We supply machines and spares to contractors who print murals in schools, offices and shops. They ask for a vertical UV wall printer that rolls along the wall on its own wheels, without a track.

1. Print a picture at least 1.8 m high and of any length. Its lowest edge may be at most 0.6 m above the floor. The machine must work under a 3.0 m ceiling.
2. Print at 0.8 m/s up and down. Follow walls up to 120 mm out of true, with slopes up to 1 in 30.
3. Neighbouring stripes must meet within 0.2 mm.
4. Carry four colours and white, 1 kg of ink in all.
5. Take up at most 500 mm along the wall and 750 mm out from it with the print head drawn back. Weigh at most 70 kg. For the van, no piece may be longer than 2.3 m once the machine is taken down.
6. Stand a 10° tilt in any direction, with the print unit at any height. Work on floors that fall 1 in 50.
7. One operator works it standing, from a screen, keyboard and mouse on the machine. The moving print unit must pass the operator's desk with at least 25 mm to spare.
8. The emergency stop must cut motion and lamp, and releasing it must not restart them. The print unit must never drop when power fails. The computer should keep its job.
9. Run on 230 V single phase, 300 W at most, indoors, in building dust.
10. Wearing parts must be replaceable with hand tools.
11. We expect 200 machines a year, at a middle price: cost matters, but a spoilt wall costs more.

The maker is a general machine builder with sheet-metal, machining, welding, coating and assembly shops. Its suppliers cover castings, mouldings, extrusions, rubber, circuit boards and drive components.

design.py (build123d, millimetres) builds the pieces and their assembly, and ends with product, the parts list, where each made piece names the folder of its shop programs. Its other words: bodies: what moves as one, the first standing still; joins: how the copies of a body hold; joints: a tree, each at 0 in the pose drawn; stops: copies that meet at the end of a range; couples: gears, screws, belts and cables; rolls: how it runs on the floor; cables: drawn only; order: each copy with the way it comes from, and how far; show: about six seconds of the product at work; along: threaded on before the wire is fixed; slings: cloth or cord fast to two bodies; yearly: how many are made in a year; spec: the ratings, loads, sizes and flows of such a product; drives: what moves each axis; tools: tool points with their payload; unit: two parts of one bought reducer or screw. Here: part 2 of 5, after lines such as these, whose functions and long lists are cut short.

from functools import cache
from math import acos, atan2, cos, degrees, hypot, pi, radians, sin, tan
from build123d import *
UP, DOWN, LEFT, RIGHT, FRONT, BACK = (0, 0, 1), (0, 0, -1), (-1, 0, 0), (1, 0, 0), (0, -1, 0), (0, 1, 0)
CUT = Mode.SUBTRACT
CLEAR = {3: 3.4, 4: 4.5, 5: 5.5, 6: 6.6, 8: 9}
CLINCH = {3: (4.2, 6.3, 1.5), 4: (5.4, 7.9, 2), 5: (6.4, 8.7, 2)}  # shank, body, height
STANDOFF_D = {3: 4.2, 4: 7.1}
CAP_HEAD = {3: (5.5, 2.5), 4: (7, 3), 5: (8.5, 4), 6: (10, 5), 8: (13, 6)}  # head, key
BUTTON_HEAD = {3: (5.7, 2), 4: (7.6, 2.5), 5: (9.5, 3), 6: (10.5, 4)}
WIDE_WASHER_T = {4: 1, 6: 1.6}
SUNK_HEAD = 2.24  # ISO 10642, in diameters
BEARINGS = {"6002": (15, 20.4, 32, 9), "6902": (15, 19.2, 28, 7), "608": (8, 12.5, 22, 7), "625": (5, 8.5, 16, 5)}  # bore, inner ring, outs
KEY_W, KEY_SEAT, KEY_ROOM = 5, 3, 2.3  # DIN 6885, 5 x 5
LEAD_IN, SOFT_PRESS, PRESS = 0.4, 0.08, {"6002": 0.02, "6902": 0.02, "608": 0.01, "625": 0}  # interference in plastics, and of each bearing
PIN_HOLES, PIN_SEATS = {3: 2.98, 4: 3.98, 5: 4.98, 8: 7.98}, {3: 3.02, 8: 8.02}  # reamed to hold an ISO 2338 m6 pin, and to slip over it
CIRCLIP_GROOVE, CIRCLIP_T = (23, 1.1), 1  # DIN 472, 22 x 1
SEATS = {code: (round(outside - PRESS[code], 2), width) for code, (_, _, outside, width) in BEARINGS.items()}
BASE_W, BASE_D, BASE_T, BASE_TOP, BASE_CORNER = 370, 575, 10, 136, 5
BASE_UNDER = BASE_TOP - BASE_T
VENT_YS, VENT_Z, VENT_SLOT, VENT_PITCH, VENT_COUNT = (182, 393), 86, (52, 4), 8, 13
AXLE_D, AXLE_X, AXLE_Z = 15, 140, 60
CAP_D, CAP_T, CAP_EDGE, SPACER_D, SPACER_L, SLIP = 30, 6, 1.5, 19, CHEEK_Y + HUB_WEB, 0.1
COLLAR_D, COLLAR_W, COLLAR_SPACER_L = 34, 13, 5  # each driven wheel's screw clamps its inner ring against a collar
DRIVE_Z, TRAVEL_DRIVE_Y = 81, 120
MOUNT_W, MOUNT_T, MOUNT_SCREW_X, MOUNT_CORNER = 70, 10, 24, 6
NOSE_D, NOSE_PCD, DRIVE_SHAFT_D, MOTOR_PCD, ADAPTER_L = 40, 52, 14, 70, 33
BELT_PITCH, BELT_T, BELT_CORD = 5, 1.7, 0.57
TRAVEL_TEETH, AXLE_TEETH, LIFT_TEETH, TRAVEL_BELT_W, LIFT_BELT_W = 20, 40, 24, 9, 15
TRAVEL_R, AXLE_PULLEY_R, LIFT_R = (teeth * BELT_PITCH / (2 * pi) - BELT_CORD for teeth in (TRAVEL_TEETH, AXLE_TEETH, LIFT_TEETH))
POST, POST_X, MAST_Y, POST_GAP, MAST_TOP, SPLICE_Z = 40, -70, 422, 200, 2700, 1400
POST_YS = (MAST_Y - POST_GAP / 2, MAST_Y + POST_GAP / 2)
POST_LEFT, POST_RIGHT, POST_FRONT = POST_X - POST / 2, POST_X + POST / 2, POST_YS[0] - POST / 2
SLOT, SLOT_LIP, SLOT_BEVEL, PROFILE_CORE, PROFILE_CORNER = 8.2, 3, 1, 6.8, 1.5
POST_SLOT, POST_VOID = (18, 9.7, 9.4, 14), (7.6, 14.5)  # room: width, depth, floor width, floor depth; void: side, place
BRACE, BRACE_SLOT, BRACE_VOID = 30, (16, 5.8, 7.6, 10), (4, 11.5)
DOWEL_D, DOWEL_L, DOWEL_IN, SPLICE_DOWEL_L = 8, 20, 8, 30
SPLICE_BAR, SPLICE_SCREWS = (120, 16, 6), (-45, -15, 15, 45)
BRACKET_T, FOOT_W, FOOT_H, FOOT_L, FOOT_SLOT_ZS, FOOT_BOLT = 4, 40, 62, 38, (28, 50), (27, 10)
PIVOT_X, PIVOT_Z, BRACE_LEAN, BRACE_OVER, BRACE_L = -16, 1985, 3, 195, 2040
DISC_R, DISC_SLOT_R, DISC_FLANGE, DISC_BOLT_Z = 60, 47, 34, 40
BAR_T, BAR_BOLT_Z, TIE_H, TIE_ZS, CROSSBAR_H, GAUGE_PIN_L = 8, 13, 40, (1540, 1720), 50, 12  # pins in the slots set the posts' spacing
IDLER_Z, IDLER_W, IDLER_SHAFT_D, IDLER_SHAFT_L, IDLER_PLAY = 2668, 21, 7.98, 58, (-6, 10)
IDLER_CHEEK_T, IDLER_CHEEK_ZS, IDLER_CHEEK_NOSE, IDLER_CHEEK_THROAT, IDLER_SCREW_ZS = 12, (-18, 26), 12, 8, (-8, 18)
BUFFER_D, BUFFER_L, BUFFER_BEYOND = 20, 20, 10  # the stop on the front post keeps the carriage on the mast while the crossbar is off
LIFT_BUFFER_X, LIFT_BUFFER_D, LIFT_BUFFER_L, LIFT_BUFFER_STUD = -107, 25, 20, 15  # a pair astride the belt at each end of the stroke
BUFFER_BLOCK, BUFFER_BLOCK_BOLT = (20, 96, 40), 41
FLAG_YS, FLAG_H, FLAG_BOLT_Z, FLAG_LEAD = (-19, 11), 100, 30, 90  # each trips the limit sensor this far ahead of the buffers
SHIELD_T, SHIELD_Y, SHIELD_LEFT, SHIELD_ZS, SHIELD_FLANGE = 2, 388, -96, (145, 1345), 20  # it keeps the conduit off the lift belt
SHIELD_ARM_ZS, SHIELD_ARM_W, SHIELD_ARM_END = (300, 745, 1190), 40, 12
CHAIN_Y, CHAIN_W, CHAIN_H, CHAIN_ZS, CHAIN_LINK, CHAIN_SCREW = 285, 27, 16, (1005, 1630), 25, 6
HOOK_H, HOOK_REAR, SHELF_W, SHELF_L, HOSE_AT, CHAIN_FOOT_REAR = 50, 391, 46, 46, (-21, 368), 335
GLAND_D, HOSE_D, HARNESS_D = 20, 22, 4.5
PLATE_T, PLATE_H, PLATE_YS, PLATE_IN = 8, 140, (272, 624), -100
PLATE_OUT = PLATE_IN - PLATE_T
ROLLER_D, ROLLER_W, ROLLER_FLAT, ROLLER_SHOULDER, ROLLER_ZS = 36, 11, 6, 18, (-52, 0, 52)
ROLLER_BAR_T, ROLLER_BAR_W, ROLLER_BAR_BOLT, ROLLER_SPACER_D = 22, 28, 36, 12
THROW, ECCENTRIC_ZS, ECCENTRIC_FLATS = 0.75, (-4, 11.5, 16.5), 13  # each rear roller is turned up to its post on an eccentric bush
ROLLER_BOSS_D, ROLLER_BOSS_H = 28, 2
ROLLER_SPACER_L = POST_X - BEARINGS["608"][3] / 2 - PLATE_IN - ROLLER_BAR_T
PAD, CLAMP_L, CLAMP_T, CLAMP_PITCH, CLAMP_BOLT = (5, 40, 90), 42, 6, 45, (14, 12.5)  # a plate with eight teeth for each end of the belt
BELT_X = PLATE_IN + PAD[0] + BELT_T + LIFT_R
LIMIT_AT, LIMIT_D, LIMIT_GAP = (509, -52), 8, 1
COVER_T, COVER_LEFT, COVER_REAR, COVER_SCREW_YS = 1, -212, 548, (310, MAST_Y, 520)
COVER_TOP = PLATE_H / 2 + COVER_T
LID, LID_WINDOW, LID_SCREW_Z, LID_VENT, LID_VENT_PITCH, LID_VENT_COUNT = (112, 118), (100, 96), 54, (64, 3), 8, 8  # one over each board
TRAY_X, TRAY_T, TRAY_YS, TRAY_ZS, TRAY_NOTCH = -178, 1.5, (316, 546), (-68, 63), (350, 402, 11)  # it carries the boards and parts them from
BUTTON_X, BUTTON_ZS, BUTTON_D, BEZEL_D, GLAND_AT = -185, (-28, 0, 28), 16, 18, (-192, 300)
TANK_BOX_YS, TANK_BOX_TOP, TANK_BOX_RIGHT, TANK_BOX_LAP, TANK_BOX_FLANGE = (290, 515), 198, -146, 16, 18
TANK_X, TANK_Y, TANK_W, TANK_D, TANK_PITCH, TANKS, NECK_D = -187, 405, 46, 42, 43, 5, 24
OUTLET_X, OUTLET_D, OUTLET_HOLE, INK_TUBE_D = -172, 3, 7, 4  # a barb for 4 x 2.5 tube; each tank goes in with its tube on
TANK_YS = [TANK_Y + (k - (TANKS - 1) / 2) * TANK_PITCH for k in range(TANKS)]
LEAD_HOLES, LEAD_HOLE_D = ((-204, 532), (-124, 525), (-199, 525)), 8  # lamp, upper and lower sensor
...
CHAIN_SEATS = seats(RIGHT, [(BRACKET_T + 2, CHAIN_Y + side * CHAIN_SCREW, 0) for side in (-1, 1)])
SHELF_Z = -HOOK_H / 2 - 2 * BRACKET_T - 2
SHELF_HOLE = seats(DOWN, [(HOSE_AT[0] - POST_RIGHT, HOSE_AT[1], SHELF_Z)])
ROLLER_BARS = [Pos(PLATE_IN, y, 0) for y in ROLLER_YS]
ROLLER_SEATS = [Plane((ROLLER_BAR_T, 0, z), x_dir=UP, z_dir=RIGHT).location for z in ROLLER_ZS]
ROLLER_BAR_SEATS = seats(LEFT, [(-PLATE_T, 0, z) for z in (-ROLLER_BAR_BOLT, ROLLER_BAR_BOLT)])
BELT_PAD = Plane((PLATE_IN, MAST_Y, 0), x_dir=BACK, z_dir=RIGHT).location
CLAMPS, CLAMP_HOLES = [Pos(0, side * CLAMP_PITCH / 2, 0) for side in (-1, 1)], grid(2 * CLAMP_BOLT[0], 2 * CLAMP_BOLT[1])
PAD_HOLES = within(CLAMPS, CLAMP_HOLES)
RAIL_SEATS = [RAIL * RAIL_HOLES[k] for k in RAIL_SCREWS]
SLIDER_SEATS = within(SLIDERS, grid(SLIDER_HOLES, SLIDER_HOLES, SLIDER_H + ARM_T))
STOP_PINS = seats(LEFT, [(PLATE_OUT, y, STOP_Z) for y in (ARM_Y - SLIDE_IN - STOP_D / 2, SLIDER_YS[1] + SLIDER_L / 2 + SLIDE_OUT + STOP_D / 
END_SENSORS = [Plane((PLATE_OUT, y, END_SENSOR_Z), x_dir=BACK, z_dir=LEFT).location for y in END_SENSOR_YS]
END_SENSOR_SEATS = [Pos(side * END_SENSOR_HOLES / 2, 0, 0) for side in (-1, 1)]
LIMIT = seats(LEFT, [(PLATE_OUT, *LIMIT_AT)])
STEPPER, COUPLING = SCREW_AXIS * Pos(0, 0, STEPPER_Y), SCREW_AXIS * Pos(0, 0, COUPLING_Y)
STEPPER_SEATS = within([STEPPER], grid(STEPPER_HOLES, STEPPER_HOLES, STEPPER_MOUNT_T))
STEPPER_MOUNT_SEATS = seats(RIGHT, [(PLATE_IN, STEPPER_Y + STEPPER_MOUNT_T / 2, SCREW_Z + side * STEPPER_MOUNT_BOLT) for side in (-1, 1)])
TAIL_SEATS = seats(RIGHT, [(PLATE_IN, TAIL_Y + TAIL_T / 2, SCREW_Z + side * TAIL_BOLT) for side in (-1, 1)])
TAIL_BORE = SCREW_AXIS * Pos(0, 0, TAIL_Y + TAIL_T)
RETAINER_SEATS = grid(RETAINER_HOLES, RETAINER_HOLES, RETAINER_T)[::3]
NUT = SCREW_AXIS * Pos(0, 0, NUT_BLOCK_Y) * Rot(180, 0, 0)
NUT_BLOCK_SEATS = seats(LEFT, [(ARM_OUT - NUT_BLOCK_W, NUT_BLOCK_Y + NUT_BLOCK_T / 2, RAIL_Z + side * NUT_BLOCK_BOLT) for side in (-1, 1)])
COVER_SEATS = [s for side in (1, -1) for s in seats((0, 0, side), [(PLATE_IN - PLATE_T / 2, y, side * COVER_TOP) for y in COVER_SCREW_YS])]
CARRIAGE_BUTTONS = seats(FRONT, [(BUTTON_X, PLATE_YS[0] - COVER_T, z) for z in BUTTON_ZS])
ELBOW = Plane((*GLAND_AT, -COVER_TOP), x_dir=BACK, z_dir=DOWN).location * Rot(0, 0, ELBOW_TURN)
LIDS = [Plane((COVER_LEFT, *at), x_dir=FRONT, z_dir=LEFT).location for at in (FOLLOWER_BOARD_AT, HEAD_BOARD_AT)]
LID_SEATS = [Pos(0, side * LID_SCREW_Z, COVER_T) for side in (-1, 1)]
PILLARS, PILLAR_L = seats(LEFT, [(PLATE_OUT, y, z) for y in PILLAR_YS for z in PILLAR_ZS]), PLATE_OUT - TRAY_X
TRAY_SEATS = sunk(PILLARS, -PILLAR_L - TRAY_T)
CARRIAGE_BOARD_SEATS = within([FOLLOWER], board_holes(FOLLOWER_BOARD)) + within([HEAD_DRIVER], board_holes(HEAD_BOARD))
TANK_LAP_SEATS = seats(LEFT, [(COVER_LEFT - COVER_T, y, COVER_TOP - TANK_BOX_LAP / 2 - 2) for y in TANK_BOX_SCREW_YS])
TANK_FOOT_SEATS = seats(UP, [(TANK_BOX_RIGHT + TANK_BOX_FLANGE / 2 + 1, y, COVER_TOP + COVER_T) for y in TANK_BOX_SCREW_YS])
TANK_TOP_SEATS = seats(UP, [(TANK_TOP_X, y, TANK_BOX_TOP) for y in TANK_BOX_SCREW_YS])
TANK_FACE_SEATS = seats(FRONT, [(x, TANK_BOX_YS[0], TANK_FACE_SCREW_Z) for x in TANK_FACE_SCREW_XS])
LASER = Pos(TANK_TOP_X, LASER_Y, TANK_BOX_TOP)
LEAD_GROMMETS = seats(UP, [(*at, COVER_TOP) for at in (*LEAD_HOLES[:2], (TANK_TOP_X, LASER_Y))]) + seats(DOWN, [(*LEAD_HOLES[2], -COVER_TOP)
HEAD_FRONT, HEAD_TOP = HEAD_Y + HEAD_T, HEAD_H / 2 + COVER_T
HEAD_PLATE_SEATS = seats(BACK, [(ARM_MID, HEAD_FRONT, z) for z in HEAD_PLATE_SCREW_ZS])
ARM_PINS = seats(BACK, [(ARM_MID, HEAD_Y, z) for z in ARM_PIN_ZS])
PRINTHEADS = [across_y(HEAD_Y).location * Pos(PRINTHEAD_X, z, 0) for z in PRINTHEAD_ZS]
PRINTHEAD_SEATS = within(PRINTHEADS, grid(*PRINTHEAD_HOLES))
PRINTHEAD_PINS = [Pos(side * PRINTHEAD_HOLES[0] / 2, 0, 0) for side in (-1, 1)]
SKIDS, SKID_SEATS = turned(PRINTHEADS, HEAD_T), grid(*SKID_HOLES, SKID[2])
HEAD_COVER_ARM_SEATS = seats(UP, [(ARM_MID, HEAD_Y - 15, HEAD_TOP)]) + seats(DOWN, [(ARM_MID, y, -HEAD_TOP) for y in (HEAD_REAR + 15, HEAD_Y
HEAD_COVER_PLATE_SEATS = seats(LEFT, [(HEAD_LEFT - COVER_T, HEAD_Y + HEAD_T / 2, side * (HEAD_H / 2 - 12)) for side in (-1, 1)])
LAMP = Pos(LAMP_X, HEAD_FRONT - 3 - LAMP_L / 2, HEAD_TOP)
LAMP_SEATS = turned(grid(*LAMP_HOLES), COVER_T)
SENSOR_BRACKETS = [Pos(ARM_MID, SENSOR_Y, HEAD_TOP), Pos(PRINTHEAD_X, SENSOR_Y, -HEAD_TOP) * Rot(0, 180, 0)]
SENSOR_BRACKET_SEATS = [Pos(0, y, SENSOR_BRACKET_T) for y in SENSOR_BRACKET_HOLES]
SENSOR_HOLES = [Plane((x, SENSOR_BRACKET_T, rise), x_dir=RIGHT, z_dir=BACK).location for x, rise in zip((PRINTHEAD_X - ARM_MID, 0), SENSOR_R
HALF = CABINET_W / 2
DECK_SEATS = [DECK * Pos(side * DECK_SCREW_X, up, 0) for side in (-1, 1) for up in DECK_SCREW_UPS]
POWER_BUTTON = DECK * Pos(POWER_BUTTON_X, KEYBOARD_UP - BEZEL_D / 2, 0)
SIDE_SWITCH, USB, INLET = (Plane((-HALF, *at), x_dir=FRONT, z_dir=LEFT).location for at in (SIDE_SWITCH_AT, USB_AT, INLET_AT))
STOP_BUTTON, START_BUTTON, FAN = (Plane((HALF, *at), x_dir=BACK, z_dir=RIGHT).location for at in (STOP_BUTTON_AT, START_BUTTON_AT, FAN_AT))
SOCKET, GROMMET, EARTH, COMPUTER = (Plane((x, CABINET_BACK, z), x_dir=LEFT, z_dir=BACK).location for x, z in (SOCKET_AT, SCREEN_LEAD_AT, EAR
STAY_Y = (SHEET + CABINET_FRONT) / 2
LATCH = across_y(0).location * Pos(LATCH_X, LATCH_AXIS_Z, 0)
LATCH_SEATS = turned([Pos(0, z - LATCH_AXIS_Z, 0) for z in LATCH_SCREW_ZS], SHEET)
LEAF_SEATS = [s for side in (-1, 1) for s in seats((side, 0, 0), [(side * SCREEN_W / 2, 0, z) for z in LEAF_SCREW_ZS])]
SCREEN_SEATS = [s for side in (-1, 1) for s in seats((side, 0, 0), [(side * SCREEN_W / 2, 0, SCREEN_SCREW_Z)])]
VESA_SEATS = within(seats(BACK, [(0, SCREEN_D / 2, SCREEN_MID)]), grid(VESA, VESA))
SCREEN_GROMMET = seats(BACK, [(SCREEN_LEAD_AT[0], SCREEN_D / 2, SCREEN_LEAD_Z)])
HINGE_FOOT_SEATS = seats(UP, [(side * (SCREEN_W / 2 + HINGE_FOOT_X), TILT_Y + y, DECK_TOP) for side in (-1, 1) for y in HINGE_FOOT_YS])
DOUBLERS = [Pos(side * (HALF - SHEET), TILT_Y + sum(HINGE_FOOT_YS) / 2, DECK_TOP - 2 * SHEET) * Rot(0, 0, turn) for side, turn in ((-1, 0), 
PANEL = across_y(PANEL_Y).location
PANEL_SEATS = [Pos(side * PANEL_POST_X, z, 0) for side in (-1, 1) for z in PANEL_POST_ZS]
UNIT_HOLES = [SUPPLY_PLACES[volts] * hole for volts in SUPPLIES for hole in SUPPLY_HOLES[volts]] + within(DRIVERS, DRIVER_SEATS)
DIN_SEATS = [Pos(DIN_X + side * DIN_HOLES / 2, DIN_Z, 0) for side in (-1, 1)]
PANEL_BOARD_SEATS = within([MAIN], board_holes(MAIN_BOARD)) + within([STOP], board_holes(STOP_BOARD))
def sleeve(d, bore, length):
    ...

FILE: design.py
@cache
def make_gearbox_mount():
    with BuildPart() as mount:
        box((-MOUNT_W / 2, MOUNT_W / 2), (-MOUNT_W / 2, BASE_UNDER - DRIVE_Z), (0, MOUNT_T))
        fillet(mount.edges().filter_by(Axis.Z).group_by(Axis.Y)[0], MOUNT_CORNER)
        seat(turned([Pos()]), NOSE_D, MOUNT_T)  # 60 mm planetary gearbox: pilot 40, M5 on a 52 circle
        drill(ring(NOSE_PCD, MOUNT_T), CLEAR[5], MOUNT_T)
        tap(sunk(MOUNT_SEATS, BASE_T), 6, 12)
    return mount.part


# ======== Made pieces: mast

@cache
def profile(size, room, void):
    """The section of a square slot-8 extrusion."""
    h, (width, depth, floor_width, floor) = size / 2, room
    side = [(h, SLOT / 2 + SLOT_BEVEL), (h - SLOT_BEVEL, SLOT / 2), (h - SLOT_LIP, SLOT / 2), (h - SLOT_LIP, width / 2), (h - depth, width / 2), (h - floor, floor_width / 2)]
    with BuildSketch() as section:
        RectangleRounded(size, size, PROFILE_CORNER)
        with PolarLocations(0, 4):
            Polygon(*side, *[(x, -y) for x, y in reversed(side)], align=None, mode=CUT)
        with GridLocations(2 * void[1], 2 * void[1], 2, 2):
            RectangleRounded(void[0], void[0], SLOT_BEVEL, mode=CUT)
        Circle(PROFILE_CORE / 2, mode=CUT)
    return section.sketch


@cache
def make_lower_post():
    with BuildPart() as post:
        extrude(profile(POST, POST_SLOT, POST_VOID), SPLICE_Z - BASE_TOP)
        drill(turned([Pos()]), DOWEL_D + SLIP, DOWEL_L - DOWEL_IN + 3)
        seat([Pos(0, 0, SPLICE_Z - BASE_TOP)], PIN_HOLES[DOWEL_D], SPLICE_DOWEL_L / 2 + 3)
    return post.part


@cache
def make_upper_post():
    with BuildPart() as post:
        extrude(profile(POST, POST_SLOT, POST_VOID), MAST_TOP - SPLICE_Z)
        seat(turned([Pos()]), PIN_SEATS[DOWEL_D], SPLICE_DOWEL_L / 2 + 3)
    return post.part


@cache
def make_brace():
    with BuildPart() as brace:
        extrude(profile(BRACE, BRACE_SLOT, BRACE_VOID), BRACE_L)
    return brace.part


@cache
def make_splice_bar():
    with BuildPart() as bar:
        Box(*SPLICE_BAR, align=(Align.CENTER, Align.CENTER, Align.MAX))
        drill(SPLICE_SEATS, 6, SPLICE_BAR[2])
    return bar.part


def foot(slot_seats):
    t = BRACKET_T
    with BuildPart() as part:
        box((2 * t, FOOT_L), (-FOOT_W / 2, FOOT_W / 2), (0, t))
        fold((0, -FOOT_W / 2, 0), (0, FOOT_W / 2, 0), LEFT, UP, FOOT_H, t)
        fillet(part.edges().filter_by(Axis.Z).group_by(Axis.X)[-1] + part.edges().filter_by(Axis.X).group_by(Axis.Z)[-1], t)
        drill(FOOT_BASE_SEATS + slot_seats, CLEAR[6], t)
    return part.part


@cache
def make_post_foot():
    return foot(POST_FOOT_SEATS)


@cache
def make_brace_foot():
    return foot(BRACE_FOOT_SEATS)


@cache
def make_brace_plate():
    t, heel = BRACKET_T, POST_RIGHT - PIVOT_X
    with BuildPart() as plate:
        with BuildSketch(across_y(t)):
            Circle(DISC_R)
            split(bisect_by=Plane.YZ)
            Rectangle(-heel - 2 * t, 2 * DISC_R, align=(Align.MAX, Align.CENTER))
            with BuildLine(mode=Mode.PRIVATE) as swing:
                CenterArc((0, 0), DISC_SLOT_R, -90 - BRACE_LEAN, 180 + 2 * BRACE_LEAN)
            SlotArc(swing.edge(), CLEAR[6], mode=CUT)
            Circle(CLEAR[6] / 2, mode=CUT)
        extrude(amount=t)
        fold((heel, 0, -DISC_R), (heel, 0, DISC_R), LEFT, BACK, DISC_FLANGE, t)
        drill(DISC_POST_SEATS, CLEAR[6], t)
    return plate.part


def cross_bar(height, more=()):
    with BuildPart() as bar:
        box((0, BAR_T), (-(POST_GAP + POST) / 2, (POST_GAP + POST) / 2), (-height / 2, height / 2))
        drill(BAR_SEATS, CLEAR[6], BAR_T)
        seat(GAUGE_SEATS, PIN_HOLES[DOWEL_D], BAR_T)
        if more:
            drill(more, CLEAR[5], BAR_T)
    return bar.part


@cache
def make_tie():
    return cross_bar(TIE_H)


@cache
def make_crossbar():
    return cross_bar(CROSSBAR_H, within([CROSSBAR.inverse()], within(IDLER_CHEEKS, IDLER_CHEEK_SEATS)))


@cache
def make_idler_cheek():
    (low, high), heel, pad = IDLER_CHEEK_ZS, POST_RIGHT - BELT_X, CHEEK_BUFFER_SEAT[0].position
    tip = pad.X - LIFT_BUFFER_D / 2
    with BuildPart() as cheek:
        with BuildSketch(Plane.XZ) as outline:
            Polygon((heel, low), (heel, high), (tip, high), (tip, pad.Z), (-IDLER_CHEEK_NOSE, pad.Z), (-IDLER_CHEEK_NOSE, low), align=None)
            foot_corner, throat = outline.vertices().group_by(Axis.X)[1].sort_by(Axis.Y)
            fillet(throat, IDLER_CHEEK_THROAT)
            fillet([outline.vertices().sort_by_distance(corner)[0] for corner in (foot_corner, (tip, high))], BLOCK_CORNER)
        extrude(amount=IDLER_CHEEK_T / 2, both=True)
        with BuildSketch(Plane.XZ):
            with Locations((0, sum(IDLER_PLAY) / 2)):
                SlotCenterToCenter(IDLER_PLAY[1] - IDLER_PLAY[0], BEARINGS["608"][0] + SLIP, rotation=90)
        extrude(amount=IDLER_CHEEK_T, both=True, mode=CUT)
        drill([JACK_SEAT], CLEAR[4], IDLER_CHEEK_ZS[1] - IDLER_PLAY[1])
        tap(sunk(IDLER_CHEEK_SEATS, BAR_T), 5, 10)
        tap(CHEEK_BUFFER_SEAT, 6, LIFT_BUFFER_STUD + 2)
    return cheek.part


@cache
def make_idler_shaft():
    with BuildPart() as shaft:
        rod(IDLER_SHAFT_D, -IDLER_SHAFT_L / 2, IDLER_SHAFT_L / 2)
        chamfer(shaft.edges().filter_by(GeomType.CIRCLE), LEAD_IN)
        drill(seats(BACK, [(0, IDLER_SHAFT_D / 2, side * IDLER_CHEEK_Y) for side in (-1, 1)]), 4, IDLER_SHAFT_D)
    return shaft.part


@cache
def make_limit_flag():
    with BuildPart() as flag:
        prism(Plane.XY, (-FLAG_H / 2, FLAG_H / 2, *FLAG_YS), -BRACKET_T, BRACKET_T)
        drill(FLAG_SEATS, CLEAR[6], BRACKET_T)
    return flag.part


@cache
def make_buffer_block():
    with BuildPart() as block:
        Box(*BUFFER_BLOCK, align=(Align.CENTER, Align.CENTER, Align.MIN))
        drill(BLOCK_BOLT_SEATS, CLEAR[6], BUFFER_BLOCK[2])
        tap(BLOCK_BUFFER_SEATS, 6, LIFT_BUFFER_STUD + 2)
    return block.part


@cache
def make_belt_guard():
    t, right = SHIELD_T, POST_RIGHT + SHIELD_T
    with BuildPart() as guard:
        box((SHIELD_LEFT, right - 2 * t), (SHIELD_Y, SHIELD_Y + t), SHIELD_ZS)
        fold(*[(right, SHIELD_Y, z) for z in SHIELD_ZS], RIGHT, BACK, SHIELD_FLANGE, t)
        for z in SHIELD_ARM_ZS:
            box((POST_RIGHT, right), (SHIELD_Y + SHIELD_FLANGE, POST_YS[1] + SHIELD_ARM_END), (z - SHIELD_ARM_W / 2, z + SHIELD_ARM_W / 2))
        fillet(guard.edges().filter_by(Axis.X).group_by(Axis.Y)[-1] + guard.edges().filter_by(Axis.Y).group_by(Axis.X)[0], 3 * t)
        drill(SHIELD_SEATS, CLEAR[6], t)
    return guard.part


def chain_holes():
    drill(CHAIN_PLATE_SEATS, CLEAR[6], BRACKET_T)
    drill(sunk(CHAIN_SEATS, 2), 4, BRACKET_T)


@cache
def make_chain_foot():
    with BuildPart() as plate:
        prism(Plane.YZ, (CHAIN_Y - CHAIN_W / 2, CHAIN_FOOT_REAR, -HOOK_H / 2, HOOK_H / 2), BRACKET_T, BRACKET_T)
        chain_holes()
    return plate.part


@cache
def make_chain_hook():
    t = BRACKET_T
    with BuildPart() as hook:
        box((0, t), (CHAIN_Y - CHAIN_W / 2, HOOK_REAR), (-HOOK_H / 2, HOOK_H / 2))
        fillet(hook.edges().filter_by(Axis.X).group_by(Axis.Y)[0], t)
        box((0, t), (HOOK_REAR - SHELF_W, HOOK_REAR), (SHELF_Z + 2 * t, -HOOK_H / 2))
        fold((0, HOOK_REAR - SHELF_W, SHELF_Z), (0, HOOK_REAR, SHELF_Z), DOWN, RIGHT, SHELF_L, t)
        chain_holes()
        drill(SHELF_HOLE, GLAND_D + 0.5, t)
    return hook.part


# ======== Made pieces: carriage

@cache
def make_carriage_plate():
    with BuildPart() as plate:
        prism(Plane.YZ.offset(PLATE_OUT), (*PLATE_YS, -PLATE_H / 2, PLATE_H / 2), PLATE_T, BLOCK_CORNER)
        drill(within(ROLLER_BARS, ROLLER_BAR_SEATS), CLEAR[5], PLATE_T)
        drill(RAIL_SEATS + within(END_SENSORS, END_SENSOR_SEATS), 3, PLATE_T)  # MGN12 rail: M3 at 25 pitch
        drill(within([BELT_PAD], PAD_HOLES) + PILLARS, 4, PLATE_T)
        drill(LIMIT, LIMIT_D, PLATE_T)
        seat(STOP_PINS, PIN_HOLES[STOP_D], PLATE_T)
        countersink(STEPPER_MOUNT_SEATS + TAIL_SEATS, 4, PLATE_T)
        tap(sunk(COVER_SEATS, COVER_T), 3, 8)
    return plate.part


def roller_bar():
    prism(Plane.YZ, (-ROLLER_BAR_W / 2, ROLLER_BAR_W / 2, -PLATE_H / 2, PLATE_H / 2), ROLLER_BAR_T, 2)
    tap(sunk(ROLLER_BAR_SEATS, PLATE_T), 5, 13)


@cache
def make_roller_bar():
    with BuildPart() as bar:
        roller_bar()
        drill(ROLLER_SEATS, 8, ROLLER_BAR_T)
    return bar.part


@cache
def make_rear_roller_bar():
    with BuildPart() as bar:
        roller_bar()
        tap(within(ROLLER_SEATS, [Pos(THROW, 0, 0)]), 5, 12)
    return bar.part


ROLLER_FACE = (ROLLER_W + BEARINGS["608"][3]) / 2  # from the bearing's shoulder
ROLLER_FLANK, ROLLER_TOP = (ROLLER_W - ROLLER_FLAT) / 2, ROLLER_FACE + ROLLER_BOSS_H


@cache
def make_roller():
    with BuildPart() as roller:
        rod(ROLLER_D, ROLLER_FACE - ROLLER_W, ROLLER_FACE)
        chamfer(roller.edges().filter_by(GeomType.CIRCLE), ROLLER_FLANK)
        rod(ROLLER_BOSS_D, ROLLER_FACE, ROLLER_TOP)
        seat([Pos(0, 0, ROLLER_TOP)], BEARINGS["608"][2] - SOFT_PRESS, ROLLER_TOP)  # bearing 608
        drill([Pos(0, 0, BEARINGS["608"][3] + CIRCLIP_GROOVE[1])], *CIRCLIP_GROOVE)
        drill([Pos()], ROLLER_SHOULDER, ROLLER_W)
    return roller.part


@cache
def make_roller_spacer():
    return sleeve(ROLLER_SPACER_D, BEARINGS["608"][0] + SLIP, ROLLER_SPACER_L)


@cache
def make_belt_pad():
    with BuildPart() as pad:
        prism(Plane.XY, (-PAD[1] / 2, PAD[1] / 2, -PAD[2] / 2, PAD[2] / 2), PAD[0], BLOCK_CORNER)
        drill(sunk(PAD_HOLES, -PAD[0]), CLEAR[4], PAD[0])
    return pad.part


def pillow(part, y, t, width):
    """A block that stands on the carriage plate, round the lead screw's axis."""
    box((SCREW_X - width / 2, PLATE_OUT), (y, y + t), (SCREW_Z - width / 2, SCREW_Z + width / 2))
    fillet(part.edges().filter_by(Axis.Y).group_by(Axis.X)[0], BLOCK_CORNER)


@cache
def make_stepper_mount():
    with BuildPart() as mount:
        pillow(mount, STEPPER_Y, STEPPER_MOUNT_T, STEPPER_MOUNT)
        seat(turned([STEPPER]), STEPPER_PILOT, STEPPER_MOUNT_T)  # NEMA 17
        drill(STEPPER_SEATS, CLEAR[3], STEPPER_MOUNT_T)
        tap(sunk(STEPPER_MOUNT_SEATS, PLATE_T), 4, 9)
    return mount.part


@cache
def make_tail_block():
    with BuildPart() as block:
        pillow(block, TAIL_Y, TAIL_T, TAIL_W)
        seat([TAIL_BORE], *SEATS["625"])  # bearing 625
        drill(sunk(within([TAIL_BORE], RETAINER_SEATS), RETAINER_T), 3, TAIL_T)
        drill([TAIL_BORE], TAIL_SHOULDER, TAIL_T)
        tap(sunk(TAIL_SEATS, PLATE_T), 4, 9)
    return block.part


@cache
def make_bearing_retainer():
    with BuildPart() as retainer:
        prism(Plane.XY, (-TAIL_W / 2, TAIL_W / 2, -TAIL_W / 2, TAIL_W / 2), RETAINER_T, BLOCK_CORNER)
        rod(TAIL_SHOULDER, 0, RETAINER_T, mode=CUT)
        drill(RETAINER_SEATS, CLEAR[3], RETAINER_T)
    return retainer.part


@cache
def make_board_tray():
    face, (*notch_ys, notch_depth) = Plane.YZ.offset(TRAY_X), TRAY_NOTCH
    with BuildPart() as board_tray:
        prism(face, (*TRAY_YS, *TRAY_ZS), -TRAY_T, BLOCK_CORNER)
        for z in TRAY_ZS:  # for the leads from the plate's side
            prism(face, (*notch_ys, z - notch_depth, z + notch_depth), -TRAY_T, BLOCK_CORNER, CUT)
        drill(TRAY_SEATS, CLEAR[4], TRAY_T)
        drill(sunk(CARRIAGE_BOARD_SEATS, BOARD_T + BOARD_POST - TRAY_T), STANDOFF_D[3], TRAY_T)
    return board_tray.part


@cache
def make_board_lid():
    with BuildPart() as lid:
        prism(Plane.XY, (-LID[0] / 2, LID[0] / 2, -LID[1] / 2, LID[1] / 2), COVER_T, BLOCK_CORNER)
        slots(Plane.XY, [(0, 0)], LID_VENT, LID_VENT_PITCH, LID_VENT_COUNT, COVER_T)
        drill(LID_SEATS, CLEAR[3], COVER_T)
    return lid.part


@cache
def make_carriage_cover():
    t, near = COVER_T, PLATE_YS[0] - COVER_T
    ys, zs, reach = (near + 2 * t, COVER_REAR), (2 * t - COVER_TOP, COVER_TOP - 2 * t), PLATE_IN - COVER_LEFT
    with BuildPart() as cover:
        box((COVER_LEFT, COVER_LEFT + t), ys, zs)
        for side in (-1, 1):
            fold(*[(COVER_LEFT, y, side * COVER_TOP) for y in ys], (0, 0, side), RIGHT, reach, t)
        fold(*[(COVER_LEFT, near, z) for z in zs], FRONT, RIGHT, reach, t)
        for lid in LIDS:
            prism(Plane(lid), (-LID_WINDOW[0] / 2, LID_WINDOW[0] / 2, -LID_WINDOW[1] / 2, LID_WINDOW[1] / 2), -t, ARM_CORNER, CUT)
        drill(COVER_SEATS, CLEAR[3], t)
        drill(sunk(TANK_LAP_SEATS + TANK_FOOT_SEATS + within(LIDS, LID_SEATS), t), CLINCH[3][0], t)
        drill(CARRIAGE_BUTTONS, BUTTON_D + 0.2, t)
        drill([ELBOW], GLAND_D + 0.5, t)
        drill(LEAD_GROMMETS, LEAD_HOLE_D, t)
        drill([Pos(OUTLET_X, y, COVER_TOP) for y in TANK_YS], OUTLET_HOLE, t)
    return cover.part

@cache
def make_tank_box():
    t, left = COVER_T, COVER_LEFT - COVER_T
    ys, zs, reach = (TANK_BOX_YS[0] + 2 * t, TANK_BOX_YS[1] - 2 * t), (COVER_TOP + 0.3, TANK_BOX_TOP - 2 * t), TANK_BOX_RIGHT - left
    with BuildPart() as tank_box:
        box((left, left + t), ys, zs)
        box((left, left + t), (ys[0] + 3 * t, ys[1] - 3 * t), (COVER_TOP - TANK_BOX_LAP, zs[0]))
        fold(*[(left, y, TANK_BOX_TOP) for y in ys], UP, RIGHT, reach, t)
        for y, out in zip(TANK_BOX_YS, (FRONT, BACK)):
            fold(*[(left, y, z) for z in zs], out, RIGHT, reach, t)
            slots(across_y(y), [(left + reach / 2, END_VENT_Z)], END_VENT, END_VENT_PITCH, END_VENT_COUNT, t)
        slots(Plane.YZ.offset(left), [(TANK_Y, sum(zs) / 2)], LEVEL_SLOT, TANK_PITCH, TANKS, t)
        drill([Pos(TANK_X, y, TANK_BOX_TOP) for y in TANK_YS], NECK_D + 0.4, t)
        drill(TANK_LAP_SEATS + TANK_TOP_SEATS + TANK_FACE_SEATS, CLEAR[3], t)
        drill([LASER], CLEAR[4], t)
    return tank_box.part


@cache
def make_tank_box_back():
    t, x, top = COVER_T, TANK_BOX_RIGHT, TANK_BOX_TOP - COVER_T
    ys = (TANK_BOX_YS[0] + 3 * t, TANK_BOX_YS[1] - 1.5 * t)
    with BuildPart() as back:
        box((x, x + t), ys, (COVER_TOP + 2 * t, top - 2 * t))
        fold(*[(x, y, COVER_TOP) for y in ys], DOWN, RIGHT, TANK_BOX_FLANGE, t)
        fold(*[(x + t, y, top) for y in ys], UP, LEFT, TANK_BOX_FLANGE, t)
        fold(*[(x + t, TANK_BOX_YS[0] + t, TANK_FACE_SCREW_Z + side * TANK_TAB_H / 2) for side in (-1, 1)], FRONT, LEFT, x - COVER_LEFT - 2 * t, t)
        drill(TANK_FOOT_SEATS, CLEAR[3], t)
        drill(sunk(TANK_TOP_SEATS + TANK_FACE_SEATS, t), CLINCH[3][0], t)
        drill(sunk([LASER], t), CLINCH[4][0], t)
    return back.part


# ======== Made pieces: head

@cache
def make_slide_arm():
    low, high, h = RAIL_Z - ARM_H / 2, RAIL_Z + ARM_H / 2, HEAD_H / 2
    with BuildPart() as arm:
        with BuildSketch(Plane.YZ.offset(ARM_OUT)) as outline:
            Polygon((ARM_Y, low), (HEAD_REAR, low), (HEAD_REAR, -h), (HEAD_Y, -h), (HEAD_Y, h), (HEAD_REAR, h), (HEAD_REAR, high), (ARM_Y, high), align=None)
            fillet(outline.vertices().filter_by(lambda v: v.X < HEAD_Y - 1 and abs(v.Y) < h - 1), ARM_CORNER)
        extrude(amount=ARM_T)
        drill(SLIDER_SEATS, CLEAR[3], ARM_T)  # MGN12H blocks: M3 on a 20 square
        drill(SLIDER_SEATS, 6, 3.2)
        drill(sunk(NUT_BLOCK_SEATS, NUT_BLOCK_W), 4, ARM_T)
        tap(sunk(HEAD_PLATE_SEATS, HEAD_T), 4, 9)
        drill(ARM_PINS, PIN_HOLES[HEAD_PIN_D], HEAD_PIN_IN + 2)
        tap(sunk(HEAD_COVER_ARM_SEATS, COVER_T) + sunk(within(SENSOR_BRACKETS[:1], SENSOR_BRACKET_SEATS), SENSOR_BRACKET_T + COVER_T), 3, 8)
    return arm.part


@cache
def make_nut_block():
    with BuildPart() as block:
        prism(across_y(NUT_BLOCK_Y + NUT_BLOCK_T), (ARM_OUT - NUT_BLOCK_W, ARM_OUT, RAIL_Z - ARM_H / 2 + 2, SCREW_Z + NUT_BLOCK_W / 2), NUT_BLOCK_T, 2)
        seat([NUT], NUT_D + SLIP, NUT_BLOCK_T)  # Tr8 flange nut: M3 on a 16 circle
        tap(within([NUT], ring(NUT_PCD)), 3, 8)
        drill(NUT_BLOCK_SEATS, CLEAR[4], NUT_BLOCK_W)
    return block.part


@cache
def make_head_plate():
    with BuildPart() as plate:
        prism(across_y(HEAD_FRONT), (HEAD_LEFT, ARM_IN + 3, -HEAD_H / 2, HEAD_H / 2), HEAD_T, HEAD_CORNER)
        with BuildSketch(across_y(HEAD_FRONT)):
            with Locations(*[(PRINTHEAD_X, z) for z in PRINTHEAD_ZS]):
                RectangleRounded(NOZZLE[0] + 0.4, NOZZLE[1] + 0.4, BLOCK_CORNER)
        extrude(amount=HEAD_T, mode=CUT)
        drill(PRINTHEAD_SEATS + sunk(within(SKIDS, SKID_SEATS), SKID[2]), 3, HEAD_T)
        drill(within(PRINTHEADS, PRINTHEAD_PINS), PIN_HOLES[HEAD_PIN_D], HEAD_T)
        drill(sunk(ARM_PINS, -HEAD_T), PIN_SEATS[HEAD_PIN_D], HEAD_T)
        drill(HEAD_PLATE_SEATS, CLEAR[4], HEAD_T)
        drill(HEAD_PLATE_SEATS, 8, HEAD_T / 2)
        tap(sunk(HEAD_COVER_PLATE_SEATS, COVER_T), 3, 8)
    return plate.part


@cache
def make_nozzle_guard():
    (w, h, t), run = SKID, SKID_BEVEL / tan(radians(SKID_ANGLE))
    with BuildPart() as guard:
        prism(Plane.XY, (-w / 2, w / 2, -h / 2, h / 2), t, HEAD_CORNER)
        with BuildSketch(Plane.YZ):  # the edges that lead on the up and the down stroke
            Polygon((h / 2, t - SKID_BEVEL), (h / 2, t), (h / 2 - run, t), align=None)
            mirror(about=Plane.YZ)
        extrude(amount=w / 2, both=True, mode=CUT)
        with BuildSketch():
            RectangleRounded(NOZZLE[0] + 0.4, NOZZLE[1] + 0.4, BLOCK_CORNER)
        extrude(amount=t, mode=CUT)
        countersink(SKID_SEATS, 3, t)
    return guard.part


@cache
def make_head_cover():
    t, left, ys = COVER_T, HEAD_LEFT - COVER_T, (HEAD_REAR, HEAD_FRONT)
    upper, lower = (sunk(within([bracket], SENSOR_BRACKET_SEATS), SENSOR_BRACKET_T) for bracket in SENSOR_BRACKETS)
    with BuildPart() as cover:
        box((left, HEAD_LEFT), (GUARD_Y, HEAD_REAR), (-GUARD_H / 2, GUARD_H / 2))
        fillet(cover.edges().filter_by(Axis.X).group_by(Axis.Y)[0], ARM_CORNER)
        box((left, HEAD_LEFT), ys, (2 * t - HEAD_TOP, HEAD_TOP - 2 * t))
        for side in (-1, 1):
            fold(*[(left, y, side * HEAD_TOP) for y in ys], (0, 0, side), RIGHT, ARM_IN - left, t)
        slots(Plane.YZ.offset(left), [((HEAD_REAR + HEAD_Y) / 2, 0)], HEAD_VENT, HEAD_VENT_PITCH, HEAD_VENT_COUNT, t)
        drill(HEAD_COVER_ARM_SEATS + HEAD_COVER_PLATE_SEATS + within([LAMP], LAMP_SEATS) + upper, CLEAR[3], t)
        drill(lower, CLINCH[3][0], t)
    return cover.part


def sensor_bracket(hole):
    t, (width, length), (x, _, z) = SENSOR_BRACKET_T, SENSOR_BRACKET, hole.position
    with BuildPart() as bracket:
        box((-width / 2, width / 2), (2 * t, length), (0, t))
        fold((-width / 2, 0, 0), (width / 2, 0, 0), FRONT, UP, z + SENSOR_RIM, t)
        box((x - width / 2, width / 2), (0, t), (z - SENSOR_RIM, z + SENSOR_RIM))
        fillet(bracket.edges().filter_by(Axis.Y).filter_by_position(Axis.Z, 3 * t, z + 2 * SENSOR_RIM) + bracket.edges().filter_by(Axis.Z).group_by(Axis.Y)[-1], 3 * t)
        drill(SENSOR_BRACKET_SEATS, CLEAR[3], t)
        drill([hole], SENSOR_D + 0.4, t)
    return bracket.part


@cache
def make_upper_sensor_bracket():
    """It stands on the arm and reaches over the lamp."""
    return sensor_bracket(SENSOR_HOLES[0])


@cache
def make_sensor_bracket():
    return sensor_bracket(SENSOR_HOLES[1])


# ======== Made pieces: cabinet

def under_deck(y, depth):
    """The point at y that lies that deep under the sloped deck's face."""
    return y, DECK_EDGE_Z + y * tan(radians(DECK_SLOPE)) - depth / cos(radians(DECK_SLOPE))


def cabinet_side(side):
    """A side panel with its four flanges; side is -1 for the left one."""
    t, x, inward = SHEET, side * HALF, (-side, 0, 0)
    front, low, top = CABINET_FRONT + 2 * t, BASE_TOP + 2 * t, DECK_TOP - 3 * t
    nose, knee = under_deck(SIDE_NOSE, 3 * t), (DECK_KNEE + 3 * t * tan(radians(DECK_SLOPE / 2)), top)
    normal = Vector(0, -sin(radians(DECK_SLOPE)), cos(radians(DECK_SLOPE)))
    with BuildSketch(Plane.YZ.offset(x - side * t / 2)) as web:
        Polygon((front, low), (SIDE_REAR, low), (SIDE_REAR, top), knee, nose, (SIDE_NOSE, DECK_LIP_Z), (front, DECK_LIP_Z), align=None)
    extrude(web.sketch, t / 2, both=True)
    fold((x, CABINET_FRONT, low), (x, CABINET_FRONT, DOOR_ZS[1]), FRONT, inward, FRONT_FLANGE, t)
    fold((x, front + t, BASE_TOP), (x, SIDE_REAR, BASE_TOP), DOWN, inward, FOOT_FLANGE, t)
    fold((x, knee[0] + 2 * t, top + 2 * t), (x, SIDE_REAR, top + 2 * t), UP, inward, TOP_FLANGE, t)
    fold(*[Vector(x, *p) + normal * 2 * t for p in (nose, under_deck(knee[0] - 2 * t, 3 * t))], normal, inward, DECK_FLANGE, t)
    drill(CABINET_SEATS, CLEAR[6], t)
    drill(sunk(DECK_SEATS, t), CLINCH[5][0], t)
    drill(sunk(HINGE_FOOT_SEATS, t), CLEAR[3], t)


@cache
def make_left_side():
    with BuildPart() as panel:
        cabinet_side(-1)
        drill([SIDE_SWITCH, USB], BUTTON_D + 0.2, SHEET)
        prism(Plane(INLET), (-INLET_CUT[0] / 2, INLET_CUT[0] / 2, -INLET_CUT[1] / 2, INLET_CUT[1] / 2), -SHEET, 1, CUT)  # IEC 60320 C14, fused
    return panel.part


@cache
def make_right_side():
    with BuildPart() as panel:
        cabinet_side(1)
        drill([STOP_BUTTON], STOP_BUTTON_D + 0.3, SHEET)
        drill([START_BUTTON], BUTTON_D + 0.2, SHEET)
        slots(Plane.YZ.offset(HALF), [FAN_AT, INTAKE_AT], FAN_SLOT, VENT_PITCH, 8, SHEET)
        drill(within([FAN], grid(FAN_HOLES, FAN_HOLES)), CLEAR[4], SHEET)  # 80 mm fan
    return panel.part


@cache
def make_back_panel():
    t, half = SHEET, HALF - SHEET
    with BuildPart() as panel:
        box((2 * t - half, half - 2 * t), (CABINET_BACK - t, CABINET_BACK), (BASE_TOP + 0.3, DECK_TOP - 3 * t))
        for side in (-1, 1):
            fold(*[(side * half, CABINET_BACK, z) for z in (BASE_TOP + 4, DECK_TOP - DOUBLER_LEG - 4)], (side, 0, 0), FRONT, BACK_FLANGE, t)
        drill(turned(within([PANEL], PANEL_SEATS), PANEL_T + PANEL_POST), STANDOFF_D[4], t)
        drill(within([COMPUTER], grid(COMPUTER_HOLES, COMPUTER_HOLES)), CLEAR[4], t)  # VESA 100
        drill([SOCKET], BUTTON_D + 0.2, t)
        drill([GROMMET], GROMMET_D, t)
        drill([EARTH], 5, t)
    return panel.part


@cache
def make_cross_rail():
    t = SHEET
    with BuildPart() as rail:
        box((-RAIL_W / 2, RAIL_W / 2), (0, t), (0.3, RAIL_H - 2 * t))
        fold((-RAIL_W / 2, 0, RAIL_H), (RAIL_W / 2, 0, RAIL_H), UP, BACK, RAIL_FLANGE, t)
    return rail.part


@cache
def make_hinge_doubler():
    t, half = DOUBLER_T, DOUBLER_L / 2
    with BuildPart() as doubler:
        box((2 * t, DOUBLER_LEG), (-half, half), (-t, 0))
        fold((0, -half, 0), (0, half, 0), LEFT, DOWN, DOUBLER_LEG, t)
        drill(within([DOUBLERS[0].inverse()], sunk(HINGE_FOOT_SEATS[:2], 2 * SHEET)), 3, t)
    return doubler.part


@cache
def make_deck():
    t, rear = SHEET, CABINET_BACK + SHEET
    crease = t / 2 * tan(radians(DECK_SLOPE / 2))
    with BuildPart() as deck:
        with BuildSketch(Plane.YZ):
            with BuildLine():
                FilletPolyline((t / 2, DECK_LIP_Z), under_deck(t / 2, t / 2), (DECK_KNEE + crease, DECK_TOP - t / 2), (rear, DECK_TOP - t / 2),
                               (rear, DECK_TOP - DECK_SKIRT), radius=1.5 * t)
            trace(line_width=t)
        extrude(amount=HALF, both=True)
        drill(DECK_SEATS, CLEAR[5], t)
        drill(HINGE_FOOT_SEATS, CLEAR[3], t)
        drill([POWER_BUTTON], BUTTON_D + 0.2, t)
    return deck.part


def tray(xs, zs, y, depth, t):
    """A panel that faces the operator at y, with four flanges folded back."""
    web_xs, web_zs = (xs[0] + 2 * t, xs[1] - 2 * t), (zs[0] + 2 * t, zs[1] - 2 * t)
    box(web_xs, (y, y + t), web_zs)
    for x, out in zip(xs, (LEFT, RIGHT)):
        fold(*[(x, y, z) for z in web_zs], out, BACK, depth, t)
    for z, out in zip(zs, (DOWN, UP)):
        fold(*[(x, y, z) for x in web_xs], out, BACK, depth, t)


@cache
def make_door():
    with BuildPart() as door:
        tray((-DOOR_W / 2, DOOR_W / 2), DOOR_ZS, 0, DOOR_T, SHEET)
        drill([LATCH], LATCH_BOSS + 0.4, SHEET)
        drill(within([LATCH], LATCH_SEATS), CLEAR[4], SHEET)
    return door.part


@cache
def make_door_stiffener():
    t, x, half = STIFFENER_T, STIFFENER_W / 2, (DOOR_ZS[1] - DOOR_ZS[0]) / 2 - SHEET - 0.2
    side = [(x + STIFFENER_BRIM, t / 2), (x, t / 2), (x, STIFFENER_H - t / 2)]
    with BuildPart() as hat:
        with BuildSketch():
            with BuildLine():
                FilletPolyline(*side, *[(-u, v) for u, v in reversed(side)], radius=1.5 * t)
            trace(line_width=t)
        extrude(amount=half, both=True)
        for end in (-1, 1):  # the brims stop short of the door's bends
            box((-STIFFENER_W, STIFFENER_W), (0, 2 * t), (end * half, end * (half - 2 * SHEET)), CUT)
    return hat.part


@cache
def make_hinge_lug():
    (front, rear), (outer, inner) = LUG_ARM, LUG_LEG
    flange, rail, step = CABINET_FRONT - HINGE_Y, CABINET_FRONT + SHEET - HINGE_Y, HALF - FRONT_FLANGE - HINGE_X - 0.5
    with BuildPart() as lug:
        with BuildSketch():
            Polygon((0, front), (0, rear), (inner, rear), (inner, flange), (step, flange), (step, rail), (step - LUG_FOOT, rail), (step - LUG_FOOT, rail - LUG_T),
                    (outer, front), align=None)
            Circle(LUG_R)
            Circle(PIN_HOLES[PIN_D] / 2, mode=CUT)
        extrude(amount=-LUG_T)
    return lug.part


@cache
def make_door_lug():
    side, face, bevel = DOOR_W / 2 - SHEET - HINGE_X, SHEET - HINGE_Y, 1.5 * SHEET
    with BuildPart() as lug:
        with BuildSketch():
            Polygon((DOOR_LUG[0], face), (side - bevel, face), (side, face + bevel), (side, DOOR_LUG[1]), (-side, DOOR_LUG[1]), (DOOR_LUG[0], face + LUG_T), align=None)
            Circle((PIN_D + PIN_PLAY) / 2, mode=CUT)
        extrude(amount=LUG_T)
    return lug.part


def eye(width):
    root = SHEET - STAY_Y
    side = [(width / 2, root), (width / 2, root + EYE_T), (EYE_TIP / 2, root + EYE_L)]
    with BuildPart() as plate:
        with BuildSketch():
            Polygon(*side, *[(-x, y) for x, y in reversed(side)], align=None)
            Circle(EYE_HOLE / 2, mode=CUT)
        extrude(amount=-EYE_T)
    return plate.part


@cache
def make_stay_eye():
    return eye(EYE_ROOTS[0])


@cache
def make_door_eye():
    return eye(EYE_ROOTS[1])


CAM_RAMP_EDGE = Pos(CAM_W / 2 - CAM_L, 0, CAM_T - CAM_RAMP) * Rot(0, 0, CAM_RAMP_TURN) * Pos(CAM_W / 2, 0, 0)  # x points off the cam


@cache
def make_latch_cam():
    with BuildPart() as cam:
        with BuildSketch():
            with Locations(((CAM_W / 2 - CAM_L) / 2, 0)):
                SlotOverall(CAM_L + CAM_W / 2, CAM_W)
            Rectangle(CAM_SQUARE + 0.2, CAM_SQUARE + 0.2, mode=CUT)
        extrude(amount=CAM_T)
        with Locations(CAM_RAMP_EDGE * Rot(0, CAM_RAMP_ANGLE, 0)):
            Box(CAM_W, 2 * CAM_W, CAM_T, align=(Align.CENTER, Align.CENTER, Align.MIN), mode=CUT)
    return cam.part


@cache
def make_screen_frame():
    with BuildPart() as frame:
        tray((-SCREEN_W / 2, SCREEN_W / 2), SCREEN_ZS, -SCREEN_D / 2, SCREEN_D, SCREEN_T)
        with BuildSketch(across_y(-SCREEN_D / 2)):
            with Locations((0, SCREEN_MID)):
                RectangleRounded(*SCREEN_WINDOW, 2)
        extrude(amount=-SCREEN_T, mode=CUT)
        drill(LEAF_SEATS + SCREEN_SEATS, CLEAR[3], SCREEN_T)
    return frame.part


@cache
def make_screen_back():
    t, half, zs = SCREEN_T, SCREEN_W / 2 - SCREEN_T, (SCREEN_ZS[0] + SCREEN_T + 0.3, SCREEN_ZS[1] - SCREEN_T - 0.3)
    with BuildPart() as back:
        box((2 * t - half, half - 2 * t), (SCREEN_D / 2 - t, SCREEN_D / 2), zs)
        for side in (-1, 1):
            fold(*[(side * half, SCREEN_D / 2, z) for z in zs], (side, 0, 0), FRONT, SCREEN_BACK_FLANGE, t)
        drill(sunk(LEAF_SEATS + SCREEN_SEATS, t), CLINCH[3][0], t)
        drill(VESA_SEATS, CLEAR[4], t)  # VESA 75
        drill(SCREEN_GROMMET, GROMMET_D, t)
        slots(across_y(SCREEN_D / 2), [(0, SCREEN_SCREW_Z)], END_VENT, END_VENT_PITCH, 21, t)
    return back.part


@cache
def make_electrical_plate():
    with BuildPart() as plate:
        prism(Plane.XY, (-PANEL_W / 2, PANEL_W / 2, *PANEL_ZS), -PANEL_T, BASE_CORNER)
        drill(PANEL_SEATS + UNIT_HOLES, CLEAR[4], PANEL_T)
        drill(DIN_SEATS, CLINCH[4][0], PANEL_T)
        drill(sunk(PANEL_BOARD_SEATS, BOARD_T + BOARD_POST - PANEL_T), STANDOFF_D[3], PANEL_T)
    return plate.part


def bare_board(size):
    prism(Plane.XY, (-size[0] / 2, size[0] / 2, -size[1] / 2, size[1] / 2), BOARD_T, BOARD_CORNER)
    drill(board_holes(size), BOARD_HOLE, BOARD_T)


@cache
def make_stop_board():
    with BuildPart() as board:
        bare_board(STOP_BOARD)
    return board.part


@cache
def make_follower_board():
    with BuildPart() as board:
        bare_board(FOLLOWER_BOARD)
    return board.part


# ======== Standard parts

@cache
def make_standard(name):
    """A screw, pin, nut, washer or self-clinching part, by its standard and size."""
    kind, size = name.split()
    d, length = ([int(v) for v in size.lstrip("M").split("x")] + [0])[:2]
    with BuildPart() as part:
        if kind == "ISO4762":
            rod(d, -length, 0)
            rod(CAP_HEAD[d][0], 0, d)
            hexagon(CAP_HEAD[d][1], 0.45 * d, d, CUT)
        elif kind == "ISO7380":
            r, h = BUTTON_HEAD[d][0] / 2, 0.55 * d
            spin([(0, -length), (d / 2, -length), (d / 2, 0), (r, 0), (r, 0.15 * h), (0.9 * r, 0.4 * h), (0.7 * r, 0.75 * h), (0.42 * r, h), (0, h)])
            hexagon(BUTTON_HEAD[d][1], 0.35 * h, h, CUT)
        elif kind == "ISO10642":
            spin([(0, -length), (d / 2, -length), (d / 2, (1 - SUNK_HEAD) * d / 2), (SUNK_HEAD * d / 2, 0), (0, 0)])
            hexagon(BUTTON_HEAD[d][1], -0.44 * d, 0, CUT)
        elif kind == "ISO4026":
            rod(d, -length, 0)
            hexagon(d / 2, -0.39 * length, 0, CUT)
        elif kind in ("ISO2338", "STUD"):
            rod(d, 0, length)
            chamfer(part.edges().filter_by(GeomType.CIRCLE).sort_by(Axis.Z)[kind == "STUD":], LEAD_IN)
        elif kind == "CLINCH":
            rod(CLINCH[d][0], -0.9, 0)
            rod(CLINCH[d][1], 0, CLINCH[d][2])
            rod(d, -1, CLINCH[d][2], mode=CUT)
        elif kind == "STANDOFF":
            rod(STANDOFF_D[d], 0, length)
            rod(d, 0, length, mode=CUT)
        elif kind == "ISO4032":
            hexagon(1.6 * d, 0, 0.94 * d)
            rod(d, 0, d, mode=CUT)
        elif kind == "ISO7040":
            hexagon(1.6 * d, 0, 0.94 * d)
            rod(1.5 * d, 0, 1.24 * d)
            rod(d, 0, 2 * d, mode=CUT)
        elif kind == "DIN6798":
            rod(2 * d, 0, LOCK_WASHER_T)
            rod(d + 0.3, 0, LOCK_WASHER_T, mode=CUT)
            with PolarLocations(d, 12):
                Box(2.5, 0.5, 4 * LOCK_WASHER_T, mode=CUT)
        else:
            outside, t = (3 * d, WIDE_WASHER_T[d]) if kind == "DIN9021" else (2 * d, 1)
            rod(outside, 0, t)
            rod(d + 0.3, 0, t, mode=CUT)
    return part.part


@cache
def make_bearing_ring(code, outer):
    bore, shoulder, outside, width = BEARINGS[code]
    with BuildPart() as part:
        rod(outside if outer else shoulder, 0, width)
        rod(shoulder + 0.5 if outer else bore, 0, width, mode=CUT)
    return part.part


@cache
def make_key(length):
    with BuildPart() as key:
        with BuildSketch():
            SlotOverall(length, KEY_W, rotation=90)
        extrude(amount=KEY_W)
    return key.part


@cache
def make_circlip():
    r = CIRCLIP_GROOVE[0] / 2
    with BuildPart() as clip:
        with BuildSketch():
            Circle(r)
            with Locations((0.6, 0)):
                Circle(r - 1.9, mode=CUT)
            with PolarLocations(r - 2.2, 2, -20, 40, endpoint=True):  # lugs for the pliers
                Circle(2)
                Circle(1, mode=CUT)
            Rectangle(2 * r, 3, align=(Align.MIN, Align.CENTER), mode=CUT)
        extrude(amount=CIRCLIP_T)
    return clip.part


@cache
def make_axle_collar():
    with BuildPart() as collar:
        rod(COLLAR_D, 0, COLLAR_W)
        rod(AXLE_D, 0, COLLAR_W, mode=CUT)
        box((-COLLAR_D, 0), (-0.75, 0.75), (0, COLLAR_W), CUT)
        rod(9, 0, COLLAR_D, [AXLE_COLLAR_SEAT], CUT)
        drill([AXLE_COLLAR_SEAT], CLEAR[5], 4.5)
        drill([AXLE_COLLAR_SEAT], 5, COLLAR_D)
    return collar.part


@cache
def make_slot_nut(room):
    """Its leaf spring stands on the slot's floor, so that it stays where it is pushed."""
    floor = SLOT_LIP - room[3]
    leaf = [(8, -5), (2, floor), (-2, floor), (-8, -5)]
    with BuildPart() as nut:
        with BuildSketch(Plane.YZ):
            Polygon((-7.5, 0), (-7.5, -2), (-4.5, -5), (4.5, -5), (7.5, -2), (7.5, 0), align=None)
        extrude(amount=8, both=True)
        drill([Pos()], 6, 5)
        with BuildSketch(Plane.XZ):
            Polygon(*leaf, *[(x, z + 0.4) for x, z in reversed(leaf)], align=None)
        extrude(amount=3, both=True)
    return nut.part


PANEL_NUTS = {8: (1, 13, 4), 16: (1, 19, 3), 18: (1, 24, 4), 20: (1.5, 26, 5)}  # pitch, across flats, height


@cache
def make_panel_nut(d):
    with BuildPart() as nut:
        hexagon(PANEL_NUTS[d][1], 0, PANEL_NUTS[d][2])
        rod(d, 0, PANEL_NUTS[d][2], mode=CUT)
    return nut.part


# ======== Bought units: drives

@cache
def make_gearbox(length):
    flange = [Pos(0, 0, -length)]
    with BuildPart() as case:
        rod(NOSE_D, 0, 3)
        rod(60, ADAPTER_L - length, 0)
        prism(Plane.XY.offset(-length), (-30, 30, -30, 30), ADAPTER_L, 4)
        rod(50, 0, 4, flange, CUT)
        rod(36, -length, -30, mode=CUT)
        rod(17.1, -30, 3, mode=CUT)
        rod(8, 0, 30, within(flange, [COLLAR_SEAT]), CUT)
        drill(ring(NOSE_PCD), 5, 12)
        drill(within(flange, sunk(SERVO_SEATS, 8)), 4, 10)
    return case.part


@cache
def make_gearbox_output():
    with BuildPart() as shaft:
        rod(35, -40, -30)
        rod(17, -30, 3)
        rod(DRIVE_SHAFT_D, 3, 35)
        box((-KEY_W / 2, KEY_W / 2), (0, DRIVE_SHAFT_D / 2 + KEY_W - KEY_SEAT), (8, 33))
    return shaft.part


@cache
def make_gearbox_input(length):
    """Heights count from the motor's flange."""
    with BuildPart() as hub:
        rod(35.9, 32, length - 40.1)
        rod(30, 6, 32)
        rod(DRIVE_SHAFT_D, 0, 31, mode=CUT)
        box((0, 16), (-0.75, 0.75), (0, 24), CUT)
        rod(7.5, 0, 20, [COLLAR_SEAT], CUT)
        drill([COLLAR_SEAT], CLEAR[4], 4)
        drill([COLLAR_SEAT], 4, 20)
    return hub.part


SERVO_LEADS = {"power": (-14, 0), "encoder": (14, 0), "brake": (0, 16)}  # on its rear face


@cache
def make_servo(length, brake):
    """The stator housing, the brake's if there is one, and the encoder cap."""
    rear = -length - brake
    with BuildPart() as case:
        with BuildSketch() as section:
            Rectangle(60, 60)
            chamfer(section.vertices(), 16)
        extrude(amount=rear + 25)
        prism(Plane.XY, (-30, 30, -30, 30), -8, 4)
        rod(50, 0, 3)
        rod(56, rear, rear + 25)
        for lead in list(SERVO_LEADS.values())[:2 + (brake > 0)]:
            rod(11, rear - 6, rear, [Pos(*lead)])
        rod(DRIVE_SHAFT_D + 0.1, 20 - length, 3, mode=CUT)
        rod(31, 35 - length, -14, mode=CUT)
        drill(SERVO_SEATS, CLEAR[4], 8)
    return case.part


@cache
def make_servo_rotor(length):
    with BuildPart() as rotor:
        rod(DRIVE_SHAFT_D, 21 - length, 30)
        rod(30, 35.1 - length, -14.1)
    return rotor.part


def toothed(teeth, radius, z0, z1):
    """An HTD 5M rim between two flanges."""
    with BuildSketch(Plane.XY.offset(z0)) as rim:
        Circle(radius)
        with PolarLocations(radius - 0.6, teeth):
            Circle(1.55, mode=CUT)
    extrude(rim.sketch, z1 - z0)
    for z in (z0 - 1, z1):
        rod(2 * round(radius + 2.5), z, z + 1)


def hub_screw(bore):
    return HUB_SET_SCREW * Pos(0, 0, bore / 2 + 5)


@cache
def make_pulley(teeth, radius, bore, hub_d, hub_l, length):
    with BuildPart() as pulley:
        toothed(teeth, radius, hub_l + 1, length - 1)
        rod(hub_d, 0, hub_l)
        rod(bore, 0, length, mode=CUT)
        box((0, bore / 2 + KEY_ROOM), (-KEY_W / 2, KEY_W / 2), (0, length), CUT)
        rod(4, 0, hub_d, [HUB_SET_SCREW], CUT)
    return pulley.part


@cache
def make_idler():
    with BuildPart() as idler:
        toothed(LIFT_TEETH, LIFT_R, 1 - IDLER_W / 2, IDLER_W / 2 - 1)
        drill([Pos(0, 0, IDLER_W / 2)] + turned([Pos()], IDLER_W / 2), *SEATS["608"])
        rod(ROLLER_SHOULDER, -IDLER_W, IDLER_W, mode=CUT)
    return idler.part


@cache
def make_belt(r0, r1, span, width):
    wrap = degrees(acos((r0 - r1) / span))
    with BuildPart() as belt:
        with BuildSketch(Plane.XZ):
            for more, mode in ((BELT_T, Mode.ADD), (0, CUT)):
                with BuildLine():
                    small = CenterArc((0, 0), r0 + more, wrap, 360 - 2 * wrap)
                    large = CenterArc((span, 0), r1 + more, -wrap, 2 * wrap)
                    Line(small @ 0, large @ 1)
                    Line(small @ 1, large @ 0)
                make_face(mode=mode)
        extrude(amount=width / 2, both=True)
    return belt.part


@cache
def make_belt_clamp():
    with BuildPart() as clamp:
        prism(Plane.XY, (-PAD[1] / 2, PAD[1] / 2, -CLAMP_L / 2, CLAMP_L / 2), CLAMP_T, 2)
        with Locations(Rot(0, 90, 0)), GridLocations(0, BELT_PITCH, 1, CLAMP_L // BELT_PITCH):
            Cylinder(1.55, LIFT_BELT_W + 1, mode=CUT)
        drill(sunk(CLAMP_HOLES, -CLAMP_T), CLEAR[4], CLAMP_T)
    return clamp.part


@cache
def make_buffer():
    with BuildPart() as buffer:
        rod(BUFFER_D, -BRACKET_T, BUFFER_L - BRACKET_T)
        rod(12, 0, BUFFER_L, mode=CUT)
        drill([Pos()], CLEAR[6], BRACKET_T)
    return buffer.part
